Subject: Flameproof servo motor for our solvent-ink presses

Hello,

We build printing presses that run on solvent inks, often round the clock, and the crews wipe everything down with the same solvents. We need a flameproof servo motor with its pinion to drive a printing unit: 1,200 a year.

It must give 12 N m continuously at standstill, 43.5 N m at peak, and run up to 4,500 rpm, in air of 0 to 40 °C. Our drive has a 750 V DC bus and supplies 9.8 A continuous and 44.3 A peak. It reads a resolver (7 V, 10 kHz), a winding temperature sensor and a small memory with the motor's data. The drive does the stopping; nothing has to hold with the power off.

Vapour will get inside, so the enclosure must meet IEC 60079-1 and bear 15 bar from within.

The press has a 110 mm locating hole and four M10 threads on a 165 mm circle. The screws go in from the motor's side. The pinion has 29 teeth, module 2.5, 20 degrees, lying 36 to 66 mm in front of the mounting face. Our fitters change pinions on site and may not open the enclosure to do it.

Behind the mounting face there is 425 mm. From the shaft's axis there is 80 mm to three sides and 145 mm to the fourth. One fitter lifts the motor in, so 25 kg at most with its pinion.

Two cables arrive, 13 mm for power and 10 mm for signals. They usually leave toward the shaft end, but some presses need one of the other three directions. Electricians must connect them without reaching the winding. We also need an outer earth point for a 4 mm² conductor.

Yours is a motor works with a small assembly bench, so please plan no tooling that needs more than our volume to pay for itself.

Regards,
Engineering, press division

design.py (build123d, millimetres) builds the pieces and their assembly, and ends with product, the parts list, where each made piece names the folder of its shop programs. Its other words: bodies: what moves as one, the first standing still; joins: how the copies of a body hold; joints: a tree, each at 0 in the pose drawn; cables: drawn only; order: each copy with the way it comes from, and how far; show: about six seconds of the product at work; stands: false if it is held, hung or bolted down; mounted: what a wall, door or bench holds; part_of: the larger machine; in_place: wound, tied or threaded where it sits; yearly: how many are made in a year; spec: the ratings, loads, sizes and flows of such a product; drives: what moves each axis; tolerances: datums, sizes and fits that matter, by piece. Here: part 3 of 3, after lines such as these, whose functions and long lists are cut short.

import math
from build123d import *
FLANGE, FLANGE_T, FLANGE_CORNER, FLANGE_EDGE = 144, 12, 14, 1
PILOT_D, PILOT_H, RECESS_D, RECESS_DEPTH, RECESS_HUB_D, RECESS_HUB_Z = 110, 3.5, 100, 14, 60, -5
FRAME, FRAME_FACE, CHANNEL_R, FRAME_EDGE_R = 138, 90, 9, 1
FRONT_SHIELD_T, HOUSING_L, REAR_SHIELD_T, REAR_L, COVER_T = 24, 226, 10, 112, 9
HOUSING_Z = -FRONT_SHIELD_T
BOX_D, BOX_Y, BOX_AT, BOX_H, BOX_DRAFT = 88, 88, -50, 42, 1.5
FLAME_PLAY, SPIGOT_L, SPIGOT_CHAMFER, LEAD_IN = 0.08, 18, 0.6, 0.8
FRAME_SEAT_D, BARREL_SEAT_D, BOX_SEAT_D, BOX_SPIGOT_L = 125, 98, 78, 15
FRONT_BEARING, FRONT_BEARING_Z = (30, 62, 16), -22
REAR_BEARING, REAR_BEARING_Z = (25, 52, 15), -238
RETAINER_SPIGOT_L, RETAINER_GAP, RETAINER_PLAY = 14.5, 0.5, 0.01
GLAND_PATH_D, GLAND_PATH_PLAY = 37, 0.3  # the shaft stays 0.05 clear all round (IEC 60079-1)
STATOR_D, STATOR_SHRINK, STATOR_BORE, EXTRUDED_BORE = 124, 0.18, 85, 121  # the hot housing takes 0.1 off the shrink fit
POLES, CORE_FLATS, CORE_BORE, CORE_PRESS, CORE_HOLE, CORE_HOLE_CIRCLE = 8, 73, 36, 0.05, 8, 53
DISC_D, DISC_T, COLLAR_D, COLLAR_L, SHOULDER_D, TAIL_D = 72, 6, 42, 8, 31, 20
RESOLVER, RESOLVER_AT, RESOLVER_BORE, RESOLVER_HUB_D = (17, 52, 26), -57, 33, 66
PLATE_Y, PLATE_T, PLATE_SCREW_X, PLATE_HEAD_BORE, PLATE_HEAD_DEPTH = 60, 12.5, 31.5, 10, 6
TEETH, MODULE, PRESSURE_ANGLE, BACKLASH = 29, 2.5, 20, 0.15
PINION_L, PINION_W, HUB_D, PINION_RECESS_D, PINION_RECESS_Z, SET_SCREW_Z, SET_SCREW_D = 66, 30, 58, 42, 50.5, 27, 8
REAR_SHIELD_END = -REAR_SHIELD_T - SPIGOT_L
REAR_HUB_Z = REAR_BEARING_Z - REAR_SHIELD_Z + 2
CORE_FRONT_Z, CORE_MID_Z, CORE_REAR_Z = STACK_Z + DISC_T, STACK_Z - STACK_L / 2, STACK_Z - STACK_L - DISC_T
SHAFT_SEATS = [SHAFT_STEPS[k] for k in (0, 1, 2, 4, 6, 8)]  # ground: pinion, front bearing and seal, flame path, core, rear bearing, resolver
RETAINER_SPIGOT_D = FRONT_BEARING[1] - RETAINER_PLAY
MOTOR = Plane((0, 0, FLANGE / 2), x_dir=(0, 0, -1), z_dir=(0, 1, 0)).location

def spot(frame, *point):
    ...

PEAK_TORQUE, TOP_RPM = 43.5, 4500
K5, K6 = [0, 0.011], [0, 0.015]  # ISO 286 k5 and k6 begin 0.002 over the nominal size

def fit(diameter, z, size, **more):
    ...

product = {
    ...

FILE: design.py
    "tolerances": {
        "Shaft": {"datums": [[0, GLAND_PATH_D / 2 - 1, FRONT_BEARING_Z - FRONT_BEARING[2]], [0, FRONT_BEARING[0] / 2, FRONT_BEARING_Z - FRONT_BEARING[2] / 2]],
                  "features": [fit(d, rear + 5, size, position=0.02, ra=0.4) for (d, _, rear), size in zip(SHAFT_SEATS, (K6, K5, "h6", "js6", K5, "h6"))]},
        "Front shield": {"datums": [[0, FRAME / 2 - 2, HOUSING_Z], [0, (FRAME_SEAT_D - FLAME_PLAY) / 2, HOUSING_Z - SPIGOT_L / 2]],
                         "features": [fit(PILOT_D, PILOT_H / 2, "js6", position=0.05),  # j6
                                      fit(FRAME_SEAT_D - FLAME_PLAY, HOUSING_Z - SPIGOT_L / 2, "h7"),
                                      fit(FRONT_BEARING[1], FRONT_BEARING_Z - FRONT_BEARING[2] / 2, "H7", position=0.03, ra=0.8)]},
        "Stator housing": {"features": [fit(STATOR_D, CORE_MID_Z - HOUSING_Z, "JS7", position=0.05), *[fit(FRAME_SEAT_D, z, "H7") for z in (-SPIGOT_L / 2, SPIGOT_L / 2 - HOUSING_L)]]},
        "Rear shield": {"features": [fit(FRAME_SEAT_D - FLAME_PLAY, SPIGOT_L / 2, "h7"), fit(BARREL_SEAT_D - FLAME_PLAY, REAR_SHIELD_END + SPIGOT_L / 2, "h7"),
                                     fit(REAR_BEARING[1], REAR_HUB_Z - REAR_BEARING[2] / 2, "H7", position=0.03, ra=0.8)]},
        "Rear housing": {"features": [*[fit(BARREL_SEAT_D, z, "H7") for z in (-SPIGOT_L / 2, SPIGOT_L / 2 - REAR_L)], fit(RESOLVER[1], RESOLVER_AT - RESOLVER[2] / 2, "H7", position=0.05),
                                      {"at": [BOX_SEAT_D / 2, BOX_Y - BOX_SPIGOT_L / 2, BOX_AT], "size": "H8"}]},
        "Rear cover": {"features": [fit(BARREL_SEAT_D - FLAME_PLAY, SPIGOT_L / 2, "h7")]},
        "Terminal box": {"features": [fit(BOX_SEAT_D - FLAME_PLAY, -BOX_SPIGOT_L / 2, "h7")]},
        "Bushing plate": {"features": [fit(BOX_SEAT_D - FLAME_PLAY, PLATE_T / 2, "h7")]},
        "Bearing retainer": {"features": [fit(RETAINER_SPIGOT_D, RETAINER_SPIGOT_L / 2, "h7"), fit(GLAND_PATH_D, 0, "H7", position=0.02)]},
        "Balancing disc": {"features": [fit(CORE_BORE, DISC_T / 2, "JS7")]},
    },
    "stands": False, "mounted": ["Front shield-1"], "part_of": "printing press",
    "spec": {
        "size": [202, 383 + PINION_L, FLANGE], "grams": 19400 + 1400,
        "mates": [["Front shield-1", "PCD 165"]], "rpm": TOP_RPM, "volts": 750, "celsius": [0, 40],
        "ambient": 95,  # the air round the board, in the warm motor
        "loads": [{"joint": "shaft", "newton_metres": PEAK_TORQUE},
                  {"on": "Pinion-1", "newtons": round(2000 * PEAK_TORQUE / (MODULE * TEETH) / math.cos(math.radians(PRESSURE_ANGLE))), "way": [0, 0, -1],
                   "at": spot(MOTOR, -MODULE * TEETH / 2, 0, PINION_L - PINION_W / 2)},
                  {"in": "Stator housing-1", "bar": 15}],
    },
}
